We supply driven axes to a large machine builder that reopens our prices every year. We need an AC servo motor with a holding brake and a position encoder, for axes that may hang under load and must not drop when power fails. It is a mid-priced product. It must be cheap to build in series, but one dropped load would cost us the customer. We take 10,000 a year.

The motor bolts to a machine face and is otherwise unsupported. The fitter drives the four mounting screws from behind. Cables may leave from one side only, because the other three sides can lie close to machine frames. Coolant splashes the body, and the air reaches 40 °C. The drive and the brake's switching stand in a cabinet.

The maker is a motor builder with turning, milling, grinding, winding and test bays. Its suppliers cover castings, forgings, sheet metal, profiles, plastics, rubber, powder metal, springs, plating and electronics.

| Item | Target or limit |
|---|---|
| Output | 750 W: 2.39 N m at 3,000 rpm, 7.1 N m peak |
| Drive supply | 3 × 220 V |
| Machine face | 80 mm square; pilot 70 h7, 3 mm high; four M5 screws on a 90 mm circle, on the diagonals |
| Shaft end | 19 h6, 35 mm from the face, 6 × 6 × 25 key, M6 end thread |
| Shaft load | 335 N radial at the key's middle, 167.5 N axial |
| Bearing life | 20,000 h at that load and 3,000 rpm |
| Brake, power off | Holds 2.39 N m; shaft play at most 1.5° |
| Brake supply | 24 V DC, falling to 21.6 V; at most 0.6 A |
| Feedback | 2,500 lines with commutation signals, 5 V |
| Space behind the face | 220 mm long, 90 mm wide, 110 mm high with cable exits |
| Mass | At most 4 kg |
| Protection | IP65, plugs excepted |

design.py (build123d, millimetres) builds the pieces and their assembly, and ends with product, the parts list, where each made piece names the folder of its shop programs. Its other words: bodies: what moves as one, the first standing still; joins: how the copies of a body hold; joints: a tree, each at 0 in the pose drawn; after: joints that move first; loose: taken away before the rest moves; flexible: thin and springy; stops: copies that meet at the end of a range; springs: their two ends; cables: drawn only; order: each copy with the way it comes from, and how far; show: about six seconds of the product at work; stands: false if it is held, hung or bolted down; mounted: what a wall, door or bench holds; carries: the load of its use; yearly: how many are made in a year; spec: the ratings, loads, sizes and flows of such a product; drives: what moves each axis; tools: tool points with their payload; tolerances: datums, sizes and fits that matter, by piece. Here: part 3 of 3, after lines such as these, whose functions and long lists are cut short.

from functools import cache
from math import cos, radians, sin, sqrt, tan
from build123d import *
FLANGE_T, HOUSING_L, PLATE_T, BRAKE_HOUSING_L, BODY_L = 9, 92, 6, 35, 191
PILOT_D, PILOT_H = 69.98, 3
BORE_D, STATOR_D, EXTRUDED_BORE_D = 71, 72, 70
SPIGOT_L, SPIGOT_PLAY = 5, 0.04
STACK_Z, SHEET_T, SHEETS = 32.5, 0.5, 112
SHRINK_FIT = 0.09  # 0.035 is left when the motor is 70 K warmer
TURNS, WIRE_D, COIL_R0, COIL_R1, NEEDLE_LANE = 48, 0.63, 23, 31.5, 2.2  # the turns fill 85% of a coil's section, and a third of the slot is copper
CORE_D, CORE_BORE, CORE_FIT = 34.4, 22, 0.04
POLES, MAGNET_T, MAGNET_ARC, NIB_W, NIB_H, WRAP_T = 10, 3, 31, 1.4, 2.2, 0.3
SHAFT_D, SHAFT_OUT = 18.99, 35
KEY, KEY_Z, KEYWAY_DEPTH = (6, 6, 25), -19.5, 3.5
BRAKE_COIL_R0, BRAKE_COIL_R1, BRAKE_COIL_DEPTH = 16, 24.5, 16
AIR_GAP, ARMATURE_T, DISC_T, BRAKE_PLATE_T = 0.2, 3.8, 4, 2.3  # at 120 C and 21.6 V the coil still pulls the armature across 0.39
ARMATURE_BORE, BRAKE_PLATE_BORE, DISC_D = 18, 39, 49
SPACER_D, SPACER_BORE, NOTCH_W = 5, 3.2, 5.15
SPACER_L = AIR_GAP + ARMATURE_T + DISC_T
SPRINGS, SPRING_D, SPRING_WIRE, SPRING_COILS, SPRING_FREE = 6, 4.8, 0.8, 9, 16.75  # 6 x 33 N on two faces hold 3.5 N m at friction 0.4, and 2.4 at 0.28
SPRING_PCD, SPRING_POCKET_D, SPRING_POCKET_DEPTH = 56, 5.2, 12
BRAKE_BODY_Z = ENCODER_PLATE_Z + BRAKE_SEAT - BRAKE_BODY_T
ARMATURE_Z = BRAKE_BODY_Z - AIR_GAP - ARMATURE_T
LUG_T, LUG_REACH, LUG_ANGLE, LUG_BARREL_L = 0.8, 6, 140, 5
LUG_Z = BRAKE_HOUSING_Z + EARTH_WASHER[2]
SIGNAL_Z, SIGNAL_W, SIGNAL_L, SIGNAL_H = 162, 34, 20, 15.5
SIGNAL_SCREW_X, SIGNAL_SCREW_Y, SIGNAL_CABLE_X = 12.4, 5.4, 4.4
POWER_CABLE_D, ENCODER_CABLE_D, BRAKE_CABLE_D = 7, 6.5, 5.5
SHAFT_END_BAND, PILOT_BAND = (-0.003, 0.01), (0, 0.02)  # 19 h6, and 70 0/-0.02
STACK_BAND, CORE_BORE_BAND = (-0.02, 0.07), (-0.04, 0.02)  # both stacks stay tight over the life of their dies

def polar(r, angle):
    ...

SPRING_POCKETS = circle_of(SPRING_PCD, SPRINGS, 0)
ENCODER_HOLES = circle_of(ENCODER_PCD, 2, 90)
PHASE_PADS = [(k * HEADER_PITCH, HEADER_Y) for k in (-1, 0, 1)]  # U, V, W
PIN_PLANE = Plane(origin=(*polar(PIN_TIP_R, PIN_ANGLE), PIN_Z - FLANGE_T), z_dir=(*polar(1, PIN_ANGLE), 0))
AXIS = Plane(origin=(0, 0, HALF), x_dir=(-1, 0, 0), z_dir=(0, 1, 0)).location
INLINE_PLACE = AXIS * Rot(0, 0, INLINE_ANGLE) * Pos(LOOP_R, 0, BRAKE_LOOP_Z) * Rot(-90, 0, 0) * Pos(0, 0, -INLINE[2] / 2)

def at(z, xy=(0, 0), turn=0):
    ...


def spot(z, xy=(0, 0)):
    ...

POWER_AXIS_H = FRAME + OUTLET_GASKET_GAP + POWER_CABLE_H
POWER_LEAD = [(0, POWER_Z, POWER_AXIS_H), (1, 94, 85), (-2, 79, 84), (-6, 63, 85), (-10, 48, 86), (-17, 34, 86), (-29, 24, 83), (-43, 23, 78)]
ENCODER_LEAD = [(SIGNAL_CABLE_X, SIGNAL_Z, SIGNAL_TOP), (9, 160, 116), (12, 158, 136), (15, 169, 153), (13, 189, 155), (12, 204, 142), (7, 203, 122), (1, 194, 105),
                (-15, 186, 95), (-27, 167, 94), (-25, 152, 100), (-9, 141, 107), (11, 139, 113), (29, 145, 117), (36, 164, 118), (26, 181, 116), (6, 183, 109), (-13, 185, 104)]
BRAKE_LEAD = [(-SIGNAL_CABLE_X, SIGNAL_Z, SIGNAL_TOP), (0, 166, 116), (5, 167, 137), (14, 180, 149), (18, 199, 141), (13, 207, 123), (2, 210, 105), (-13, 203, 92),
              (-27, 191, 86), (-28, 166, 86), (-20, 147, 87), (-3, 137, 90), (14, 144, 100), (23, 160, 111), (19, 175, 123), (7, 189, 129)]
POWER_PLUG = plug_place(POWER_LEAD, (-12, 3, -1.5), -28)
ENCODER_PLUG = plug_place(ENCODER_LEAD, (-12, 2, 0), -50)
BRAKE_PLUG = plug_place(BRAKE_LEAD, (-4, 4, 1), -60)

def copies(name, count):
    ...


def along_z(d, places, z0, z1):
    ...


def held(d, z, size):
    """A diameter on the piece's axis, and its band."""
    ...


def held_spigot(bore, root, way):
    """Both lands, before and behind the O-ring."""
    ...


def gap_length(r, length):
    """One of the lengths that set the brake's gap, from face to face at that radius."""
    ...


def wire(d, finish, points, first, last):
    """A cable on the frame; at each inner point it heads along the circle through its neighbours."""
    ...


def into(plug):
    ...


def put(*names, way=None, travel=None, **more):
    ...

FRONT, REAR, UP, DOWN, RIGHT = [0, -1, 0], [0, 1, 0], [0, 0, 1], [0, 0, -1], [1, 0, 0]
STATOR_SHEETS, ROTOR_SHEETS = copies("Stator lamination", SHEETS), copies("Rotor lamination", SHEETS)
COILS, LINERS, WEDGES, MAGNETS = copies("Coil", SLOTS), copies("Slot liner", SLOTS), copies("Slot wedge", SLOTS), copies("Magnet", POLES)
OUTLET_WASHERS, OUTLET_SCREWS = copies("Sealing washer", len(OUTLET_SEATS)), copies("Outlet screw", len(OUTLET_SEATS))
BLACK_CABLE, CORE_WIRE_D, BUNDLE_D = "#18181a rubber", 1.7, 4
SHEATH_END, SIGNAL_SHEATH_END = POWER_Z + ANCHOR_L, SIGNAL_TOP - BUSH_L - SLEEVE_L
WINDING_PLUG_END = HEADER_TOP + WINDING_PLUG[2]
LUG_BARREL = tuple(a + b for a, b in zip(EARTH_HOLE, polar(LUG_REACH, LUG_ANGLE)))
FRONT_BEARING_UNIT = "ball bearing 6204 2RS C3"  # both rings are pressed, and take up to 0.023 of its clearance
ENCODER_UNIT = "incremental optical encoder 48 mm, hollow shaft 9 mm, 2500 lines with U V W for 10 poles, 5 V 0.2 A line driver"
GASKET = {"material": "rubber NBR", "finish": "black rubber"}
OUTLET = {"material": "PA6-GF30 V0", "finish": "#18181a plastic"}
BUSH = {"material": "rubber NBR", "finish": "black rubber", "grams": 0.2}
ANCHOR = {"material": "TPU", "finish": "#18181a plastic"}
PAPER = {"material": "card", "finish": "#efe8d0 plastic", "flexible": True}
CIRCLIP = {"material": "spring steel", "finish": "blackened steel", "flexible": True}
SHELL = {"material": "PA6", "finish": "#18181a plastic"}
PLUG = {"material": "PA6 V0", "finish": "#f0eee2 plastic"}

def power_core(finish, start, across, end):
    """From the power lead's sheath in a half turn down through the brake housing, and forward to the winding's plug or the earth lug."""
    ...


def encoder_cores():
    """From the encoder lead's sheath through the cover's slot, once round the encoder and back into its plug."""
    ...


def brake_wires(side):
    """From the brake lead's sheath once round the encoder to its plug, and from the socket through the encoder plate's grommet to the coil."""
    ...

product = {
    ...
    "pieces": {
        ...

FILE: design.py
        "Brake plate": {"folder": "brake_plate", "material": "mild steel S235", "finish": "zinc steel"},
        "Brake spacer": {"folder": "brake_spacer", "material": "stainless steel 303", "finish": "stainless steel"},
        "Brake spring": {"folder": "brake_spring", "material": "spring steel", "finish": "steel"},
        "Encoder spring": {"folder": "encoder_spring", "material": "stainless spring steel 301", "finish": "stainless steel"},
        "Power outlet": {"folder": "power_outlet", **OUTLET},
        "Signal outlet": {"folder": "signal_outlet", **OUTLET},
        "Power bush": {"folder": "power_bush", **ANCHOR},
        "Signal bush": {"folder": "signal_bush", **ANCHOR},
        "Power gasket": {"folder": "power_gasket", **GASKET},
        "Signal gasket": {"folder": "signal_gasket", **GASKET},
        "Shaft cap": {"folder": "shaft_cap", "material": "LDPE", "finish": "#d8bc28 plastic", "flexible": True},
        "Nameplate": {"folder": "nameplate", "material": "PET", "finish": "#c4c8ce plastic"},
        "Side label": {"folder": "side_label", "material": "PET", "finish": "#e6e6e2 plastic"},
        "Sticker": {"folder": "sticker", "material": "PET", "finish": "#e6e6dc plastic"},
        "Coil": {"bought": f"enamelled copper winding wire {WIRE_D} mm, class F: coil of {TURNS} turns, 220 V 3 A", "material": "copper", "finish": "copper", "grams": 20},
        "Slot liner": {"bought": "creased slot liner, aramid paper 0.25 mm, class F", **PAPER, "grams": 0.4},
        "Slot wedge": {"bought": "creased slot wedge with phase separator, aramid paper 0.35 mm, class F", **PAPER, "grams": 0.5},
        "Magnet": {"bought": "bevelled arc magnet NdFeB N38SH, 40.4 x 34.4 x 56, 31 degrees", "material": "steel", "finish": "nickel", "grams": 12},
        "Magnet wrap": {"bought": "glass-fibre banding tape with epoxy, 0.3 mm", "material": "glass fibre", "finish": "#b9b27a plastic", "grams": 4},
        "Brake coil": {"bought": "potted brake coil 24 V DC 11.5 W, 1260 turns of 0.265 mm", "material": "copper", "finish": "copper", "grams": 85},  # at 120 C and 21.6 V it pulls 420 N across the new gap
        "Encoder body": {"bought": ENCODER_UNIT, "material": "aluminium", "finish": "aluminium", "grams": 70, "threads": along_z(2.5, ENCODER_HOLES, 0, 7)},
        "Encoder hub": {"bought": ENCODER_UNIT, "material": "stainless steel", "finish": "stainless steel", "grams": 18},
        "Encoder board": {"bought": ENCODER_UNIT, "material": "FR4", "finish": "#17733a plastic", "grams": 9},
        "Encoder cap": {"bought": ENCODER_UNIT, "material": "PC", "finish": "#2a2a2c plastic", "grams": 3},
        "Winding header": {"bought": "keyed, latching pin header 3 mm, 3 ways, 600 V 12 A", **PLUG, "grams": 0.8},
        "Winding plug": {"bought": "keyed, latching crimp plug 3 mm, 3 ways, 600 V 12 A", **PLUG, "grams": 0.8},
        "Header plug": {"bought": "keyed crimp plug 1.25 mm, 15 ways, 1 A", **PLUG, "grams": 0.5},
        "Front bearing outer": {"bought": FRONT_BEARING_UNIT, "material": "bearing steel 100Cr6", "finish": "steel", "grams": 76},
        "Front bearing inner": {"bought": FRONT_BEARING_UNIT, "material": "bearing steel 100Cr6", "finish": "steel", "grams": 30},
        "Rear bearing outer": {"bought": "BEARING 6202"},
        "Rear bearing inner": {"bought": "BEARING 6202"},
        "Shaft seal": {"bought": "radial shaft seal DIN 3760 A 20 x 35 x 6 NBR", "material": "rubber NBR", "finish": "black rubber", "grams": 6},
        "Dust seal": {"bought": "radial shaft seal DIN 3760 A 12 x 22 x 5 NBR, greased", "material": "rubber NBR", "finish": "black rubber", "grams": 3},
        "Spigot O-ring": {"bought": "O-ring 68 x 1.5, NBR 70", "material": "rubber NBR", "finish": "black rubber", "grams": 0.5},
        "Stator O-ring": {"bought": "O-ring 69 x 1.5, NBR 70", "material": "rubber NBR", "finish": "black rubber", "grams": 0.5},
        "Wave washer": {"bought": "wave spring washer 34.4 x 29 x 0.4 for 6202, free height 3, 80 N as fitted", "material": "spring steel", "finish": "blackened steel", "grams": 0.9, "flexible": True},
        "Bore circlip": {"bought": "circlip DIN 472 47 x 1.75", **CIRCLIP, "grams": 6.6},
        "Front circlip": {"bought": "circlip DIN 471 20 x 1.2", **CIRCLIP, "grams": 1.3},
        "Rear circlip": {"bought": "circlip DIN 471 15 x 1", **CIRCLIP, "grams": 0.7},
        "Hub circlip": {"bought": "circlip DIN 471 12 x 1", **CIRCLIP, "grams": 0.5},
        "Shaft key": {"bought": "parallel key DIN 6885 A 6 x 6 x 25", "material": "steel C45", "finish": "steel", "grams": 6.7},
        "Hub key": {"bought": "parallel key DIN 6885 A 4 x 4 x 8", "material": "steel C45", "finish": "steel", "grams": 0.9},
        "Earth lug": {"bought": "earth ring terminal M3, 0.75 mm2, bent 90 degrees", "material": "copper", "finish": "tin", "grams": 0.3},
        "Earth washer": {"bought": "serrated lock washer DIN 6798 A 3.2", "material": "spring steel", "finish": "zinc steel", "grams": 0.06},
        "Sealing washer": {"bought": "nylon sealing washer 3 x 5.5 x 0.5", "material": "PA6", "finish": "#18181a plastic", "grams": 0.01},
        "Dowel": {"bought": "ISO2338 3x12"},
        "Stator pin": {"bought": "ISO2338 3x6"},
        # Every screw but the earth screw comes with a locking and sealing patch on its thread
        "Front screw": {"bought": "ISO4762 M4x12", "finish": "stainless steel"},
        "Tie screw": {"bought": "ISO4762 M4x50"},
        "Cover screw": {"bought": "ISO4762 M3x10"},
        "Brake plate screw": {"bought": "ISO4762 M3x16"},
        "Brake mounting screw": {"bought": "ISO4762 M3x10"},
        "Hub screw": {"bought": "ISO4762 M4x12"},
        "Earth screw": {"bought": "ISO7045 M3x6"},
        "Spring screw": {"bought": "ISO7045 M3x6"},
        "Encoder screw": {"bought": "ISO7045 M2.5x5"},
        "Outlet screw": {"bought": "ISO7045 M3x8"},
        "Wire bush": {"bought": "split sealing grommet for two 1.4 mm wires in an 8 mm hole", **BUSH},
        "Housing bush": {"bought": "wire grommet for an 11 mm hole", **BUSH},
        "Brake coil socket": {"bought": "keyed wire-to-wire socket 2 mm, 2 ways, 2 A", **PLUG, "grams": 0.3},
        "Brake coil plug": {"bought": "keyed wire-to-wire plug 2 mm, 2 ways, 2 A", **PLUG, "grams": 0.2},
        "Power plug": {"bought": "Mini-Universal MATE-N-LOK plug, 4 ways, 600 V 9.5 A, with contacts", **PLUG, "grams": 2.5},
        "Encoder plug": {"bought": "Mini-Universal MATE-N-LOK plug, 15 ways, with contacts", **PLUG, "grams": 7},
        "Brake plug": {"bought": "Mini-Universal MATE-N-LOK plug, 2 ways, with contacts", **PLUG, "grams": 1.5},
        "Power back shell": {"bought": "back shell with cable clamp for a 4-way plug", **SHELL, "grams": 3},
        "Encoder back shell": {"bought": "back shell with cable clamp for a 15-way plug", **SHELL, "grams": 5},
        "Brake back shell": {"bought": "back shell with cable clamp for a 2-way plug", **SHELL, "grams": 2},
    },
    "bodies": {
        "frame": ["Front shield-1"],
        "rotor": ["Shaft-1", "Shaft key-1", "Front bearing inner-1", "Rear bearing inner-1", "Front circlip-1", "Rear circlip-1", *copies("Balancing ring", 2), *ROTOR_SHEETS, *MAGNETS,
                  "Magnet wrap-1", "Hub key-1", "Brake hub-1", "Hub circlip-1", "Friction disc-1", "Disc hub-1", "Encoder hub-1", "Hub screw-1"],  # the disc also floats along its hub, by the brake's gap
        "armature": ["Armature-1"],
        "cap": ["Shaft cap-1"],
    },
    "joins": [
        *[[a, b, "glue"] for stack in (STATOR_SHEETS, ROTOR_SHEETS) for a, b in zip(stack, stack[1:])],  # the strip comes coated with bonding varnish, and each stack is baked
        *[[sheet, "Stator housing-1", "press"] for sheet in STATOR_SHEETS[::17]],  # the warm housing shrinks onto every sheet, not only onto these
        ["Stator pin-1", "Stator housing-1", "press"],
        *[[sheet, "Shaft-1", "press"] for sheet in ROTOR_SHEETS],
        *[[coil, "Connection board-1", "solder"] for coil in COILS],
        *[[coil, liner, "glue"] for coil, liner in zip(COILS, LINERS)],  # impregnating varnish bonds coils, liners, formers and stack all together
        *[[wedge, liner, "glue"] for wedge, liner in zip(WEDGES, LINERS)],
        ["Board cover-1", "Connection board-1", "glue"],
        ["Winding header-1", "Connection board-1", "solder"],
        *[[magnet, "Magnet wrap-1", "glue"] for magnet in MAGNETS],
        *[[magnet, ROTOR_SHEETS[SHEETS // 2], "glue"] for magnet in MAGNETS],  # bonded along the whole core
        *[[name, "Shaft-1", "press"] for name in ("Front bearing inner-1", "Rear bearing inner-1", *copies("Balancing ring", 2), "Shaft key-1", "Hub key-1", "Brake hub-1")],
        ["Friction disc-1", "Disc hub-1", "overmould"],
        *[[name, "Shaft-1", "snap"] for name in ("Front circlip-1", "Rear circlip-1", "Hub circlip-1")],
        ["Bore circlip-1", "Front shield-1", "snap"],
        ["Front bearing outer-1", "Front shield-1", "press"],
        ["Shaft seal-1", "Front shield-1", "press"],
        ["Dust seal-1", "Encoder plate-1", "press"],
        ["Dowel-1", "Rear shield-1", "press"],
        ["Dowel-2", "Encoder plate-1", "press"],
        ["Brake coil-1", "Brake body-1", "glue"],
        ["Header plug-1", "Encoder board-1", "press"],  # held by its contacts and a latch
        ["Brake coil plug-1", "Brake coil socket-1", "press"],  # held by its contacts and a latch
        ["Winding plug-1", "Winding header-1", "press"],  # held by its contacts and a latch
        ["Wire bush-1", "Encoder plate-1", "press"],
        ["Housing bush-1", "Brake housing-1", "press"],
        ["Signal bush-1", "Signal outlet-1", "press"],
        *[[f"{lead} plug-1", f"{lead} back shell-1", "press"] for lead in ("Power", "Encoder", "Brake")],  # each shell is two halves closed round its plug
        *[[label, "Stator housing-1", "glue"] for label in ("Nameplate-1", "Side label-1", "Sticker-1")],
    ],
    "joints": [
        {"name": "cap", "type": "slide", "on": "rotor", "moves": "cap", "at": spot(-PILOT_H), "axis": FRONT, "range": [0, 45], "loose": True},
        {"name": "brake", "type": "slide", "on": "frame", "moves": "armature", "at": spot(ARMATURE_Z), "axis": REAR, "range": [0, AIR_GAP]},  # the coil pulls it off, the springs push it on
        {"name": "shaft", "type": "hinge", "on": "frame", "moves": "rotor", "at": spot(0), "axis": FRONT, "after": {"brake": AIR_GAP}},
    ],
    "stops": [{"joint": "brake", "at": 0, "between": ["Armature-1", "Friction disc-1"]}, {"joint": "brake", "at": AIR_GAP, "between": ["Armature-1", "Brake body-1"]}],
    "springs": [{"copy": f"Brake spring-{k + 1}", "from": ["frame", spot(BRAKE_BODY_Z + SPRING_POCKET_DEPTH, xy)], "to": ["armature", spot(BRAKE_BODY_Z - AIR_GAP, xy)]}
                for k, xy in enumerate(SPRING_POCKETS)],
    "drives": [{"joint": "shaft", "by": ["Coil-1", "Magnet-1"], "rated": 2.39, "peak": 7.1, "speed": 18000, "brake": True}],
    "tools": [{"on": "Shaft-1", "at": spot(KEY_Z), "payload_kg": 34}],  # the permitted radial load of 335 N, as a mass

    # The drive, the brake's supply and the stop circuit stand in a cabinet; a stop cuts the phases and the brake coil, and the springs hold the shaft.
    # The fuses and the overload trip are the drive's.
    # Motor: 3 x 220 V from the drive, 3 A rated, 9.5 A peak; power lead 4 x 0.75 mm2, U, V and W to the plug on the connection board's header, earth to the lug on the rear shield.
    # Brake: 24 V DC 0.48 A from the cabinet's brake relay and its suppressor; brake lead 2 x 0.5 mm2 to the coil's socket.
    # Encoder: 5 V 0.2 A from the drive's feedback input; shielded lead of 15 cores (supply, A, B, Z, U, V, W in pairs, shield) to the socket on its board.
    "cables": [
        wire(POWER_CABLE_D, BLACK_CABLE, [(0, SHEATH_END, POWER_AXIS_H), *POWER_LEAD, into(POWER_PLUG)[0]], FRONT, into(POWER_PLUG)[1]),
        wire(ENCODER_CABLE_D, BLACK_CABLE, [(SIGNAL_CABLE_X, SIGNAL_Z, SIGNAL_SHEATH_END), *ENCODER_LEAD, into(ENCODER_PLUG)[0]], UP, into(ENCODER_PLUG)[1]),
        wire(BRAKE_CABLE_D, BLACK_CABLE, [(-SIGNAL_CABLE_X, SIGNAL_Z, SIGNAL_SHEATH_END), *BRAKE_LEAD, into(BRAKE_PLUG)[0]], UP, into(BRAKE_PLUG)[1]),
        power_core("red plastic", (-1, 1), -2.7, (*PHASE_PADS[0], WINDING_PLUG_END)),
        power_core("blue plastic", (-1, -1), -0.9, (*PHASE_PADS[1], WINDING_PLUG_END)),
        power_core("black plastic", (1, -1), 0.9, (*PHASE_PADS[2], WINDING_PLUG_END)),
        power_core("#7fae2e plastic", (1, 1), 2.7, (*LUG_BARREL, LUG_Z + LUG_BARREL_L)),
        encoder_cores(),
        *brake_wires(-0.8),
        *brake_wires(0.8),
    ],
    "order": [
        put("Stator housing-1"),
        {"group": "stator", "steps": [
            put(STATOR_SHEETS[0]),
            *[put(sheet, way=REAR, travel=2) for sheet in STATOR_SHEETS[1:]],
            put(*LINERS, way=REAR, travel=70),
            put("Coil former-1", way=FRONT, travel=15),
            put("Coil former-2", way=REAR, travel=15),
            put(*COILS, in_place="wound"),
            put(*WEDGES, way=REAR, travel=75),
            {"group": "board", "steps": [put("Connection board-1"), put("Winding header-1", way=REAR, travel=10)]},
            put("@board", way=REAR, travel=15),
            put("Board cover-1", way=REAR, travel=20)]},  # then the stator is dipped in varnish and baked, with the header masked
        put("@stator", way=REAR, travel=90),
        put("Stator pin-1", way=list((at(FLANGE_T) * PIN_PLANE.location).z_axis.direction), travel=12),
        {"group": "rotor", "steps": [
            put("Shaft-1"),
            put("Balancing ring-1", way=REAR, travel=145),
            {"group": "core", "steps": [put(ROTOR_SHEETS[0]), *[put(sheet, way=REAR, travel=2) for sheet in ROTOR_SHEETS[1:]]]},
            put("@core", way=REAR, travel=145),
            *[put(magnet, way=list((at(0, polar(1, k * 360 / POLES)).position - AXIS.position)), travel=15) for k, magnet in enumerate(MAGNETS)],
            put("Balancing ring-2", way=REAR, travel=85),
            put("Magnet wrap-1", in_place="wound"),
            put("Rear bearing inner-1", "Rear bearing outer-1", way=REAR, travel=80),
            put("Rear circlip-1", way=REAR, travel=70),
            put("Hub key-1", way=DOWN, travel=15),
            put("Brake hub-1", way=REAR, travel=65),  # warmed, and shrunk on against the shoulder, with the shaft's front end on the anvil
            put("Hub circlip-1", way=REAR, travel=55),
            {"group": "front", "steps": [
                put("Front shield-1"),
                put("Front bearing outer-1", "Front bearing inner-1", way=REAR, travel=30),
                put("Bore circlip-1", way=REAR, travel=15),
                put("Spigot O-ring-1", way=REAR, travel=20)]},
            put("@front", way=FRONT, travel=70),
            put("Front circlip-1", way=FRONT, travel=50)]},
        put("@rotor", way=FRONT, travel=170),
        put(*copies("Front screw", 4), way=FRONT, travel=30),
        {"group": "rear", "steps": [
            put("Rear shield-1"),
            put("Wave washer-1", way=FRONT, travel=20),
            put("Stator O-ring-1", way=FRONT, travel=15),
            put("Spigot O-ring-2", way=REAR, travel=15),
            put("Dowel-1", way=REAR, travel=15)]},
        put("@rear", way=REAR, travel=80),  # over the brake hub and the winding's header
        put("Brake housing-1", way=REAR, travel=70),
        # The power lead comes with its plug and lug, and with gasket and housing bush hanging on its cores; plug and lug go in through the housing's hole, and are reached from its open end.
        put("Winding plug-1", way=REAR, travel=45),
        put("Earth washer-1", way=REAR, travel=40),
        put("Earth lug-1", way=REAR, travel=40),
        put("Earth screw-1", way=REAR, travel=45),
        put("Housing bush-1", way=UP, travel=10),
        put("Power gasket-1", way=UP, travel=10),
        put("Power bush-1", way=UP, travel=15),
        put("Power outlet-1", way=UP, travel=20),
        put(*OUTLET_WASHERS[:2], way=UP, travel=20),  # each comes captive on its screw
        put(*OUTLET_SCREWS[:2], way=UP, travel=25),
        {"group": "brake", "steps": [
            put("Brake body-1"),
            put("Brake coil-1", way=FRONT, travel=20),
            put(*copies("Brake spring", SPRINGS), way=FRONT, travel=20),
            put("Armature-1", way=FRONT, travel=15),
            put(*copies("Brake spacer", 3), way=FRONT, travel=15),
            {"group": "disc", "steps": [put("Disc hub-1"), put("Friction disc-1", way=REAR, travel=10)]},  # the lining is pressed onto its hub in the mould
            put("@disc", way=FRONT, travel=15),
            put("Brake plate-1", way=FRONT, travel=15),
            put(*copies("Brake plate screw", 3), way=FRONT, travel=25),
            put("Encoder plate-1", way=REAR, travel=15),
            put(*copies("Brake mounting screw", 4), way=REAR, travel=25),
            put("Wire bush-1", way=REAR, travel=15),
            put("Dowel-2", way=REAR, travel=15),
            put("Spigot O-ring-3", way=FRONT, travel=40)]},
        put("@brake", way=REAR, travel=65),  # with its coil powered, while the shaft is rocked until the disc finds the hub
        put(*copies("Tie screw", 4), way=REAR, travel=80),
        put("Dust seal-1", way=REAR, travel=30),
        {"group": "encoder", "steps": [
            put("Encoder body-1", "Encoder hub-1", "Encoder board-1", "Encoder cap-1"),
            put("Encoder spring-1", way=FRONT, travel=15),
            put(*copies("Encoder screw", 2), way=FRONT, travel=15)]},
        put("@encoder", way=REAR, travel=30),
        put("Hub screw-1", way=REAR, travel=35),  # at any angle, with the brake holding the shaft
        # Phasing: with the brake released, a direct current from U to V locks the rotor; the encoder is turned in the spring's slots to the edge of its U signal, and clamped there.
        put(*copies("Spring screw", 2), way=REAR, travel=45),
        put("Cover gasket-1", way=REAR, travel=45),
        put("Brake coil socket-1", way=REAR, travel=35),  # it hangs on the coil's wires
        {"group": "cover", "steps": [
            put("Encoder cover-1"),
            put("Signal gasket-1", way=UP, travel=10),
            put("Signal bush-1", way=UP, travel=20),  # with both leads, whose inner plugs pass the gasket's and the cover's slot
            put("Signal outlet-1", way=UP, travel=20),
            put(*OUTLET_WASHERS[2:], way=UP, travel=20),
            put(*OUTLET_SCREWS[2:], way=UP, travel=25)]},
        # The cover is held beside the motor while both plugs are mated; then the cores are laid round the encoder.
        put("Brake coil plug-1", path=[list(INLINE_PLACE.z_axis.direction * 6), [0, 35, 0]]),
        put("Header plug-1", path=[[0, -8, 0], [0, 0, 20]]),
        put("@cover", way=REAR, travel=45),
        put(*copies("Cover screw", 4), way=REAR, travel=55),
        *[step for lead, plug in (("Power", POWER_PLUG), ("Encoder", ENCODER_PLUG), ("Brake", BRAKE_PLUG))
          for step in (put(f"{lead} back shell-1", way=list(plug.z_axis.direction), travel=30), put(f"{lead} plug-1", way=list(plug.z_axis.direction), travel=20))],
        put("Shaft seal-1", way=FRONT, travel=45),
        put("Shaft key-1", way=DOWN, travel=15),
        put("Nameplate-1", way=UP, travel=10),
        put("Side label-1", "Sticker-1", way=RIGHT, travel=10),
        put("Shaft cap-1", way=FRONT, travel=45),
    ],
    "show": [
        {"move": {"cap": 45}, "seconds": 0.8},
        {"move": {"brake": AIR_GAP}, "seconds": 0.3},
        {"move": {"shaft": 1080}, "seconds": 2.2},
        {"move": {"shaft": 900}, "seconds": 0.7},
        {"move": {"shaft": 0}, "seconds": 1.7},
        {"move": {"brake": 0}, "seconds": 0.3},
    ],
    "tolerances": {
        "Shaft": {"features": [held(SHAFT_D, KEY_Z, SHAFT_END_BAND)]},
        "Front shield": {"features": [held(PILOT_D, -PILOT_H / 2, PILOT_BAND), *held_spigot(BORE_D, FLANGE_T, 1)]},
        "Rear shield": {"features": held_spigot(STATOR_D, 0, -1)},
        "Stator housing": {"features": [held(BORE_D, SPIGOT_L, "H7"), held(STATOR_D, HOUSING_L / 2, "H7")]},
        "Stator lamination": {"features": [held(STATOR_D + SHRINK_FIT, SHEET_T / 2, STACK_BAND)]},
        "Rotor lamination": {"features": [held(CORE_BORE, SHEET_T / 2, CORE_BORE_BAND)]},
        "Brake spacer": gap_length((SPACER_BORE + SPACER_D) / 4, SPACER_L),
        "Armature": gap_length(BRAKE_COIL_R0, ARMATURE_T),
        "Friction disc": gap_length((BRAKE_PLATE_BORE + DISC_D) / 4, DISC_T),
    },
    "stands": False,
    "mounted": ["Front shield-1"],
    "carries": [{"on": ["Shaft-1"], "newtons": 335}, {"on": ["Shaft-1"], "newtons": 167.5, "way": REAR}],
    "spec": {
        "grams": 3500,  # an estimate: 2.9 kg for the motor alone, 0.6 kg for the brake and its housing
        "volts": 220, "watts": 750, "ip": 65,
        "mates": [["Front shield-1", "PCD 90"], ["Shaft-1", "M6"]],
        "loads": [{"joint": "shaft", "newton_metres": 7.1}],
    },
}
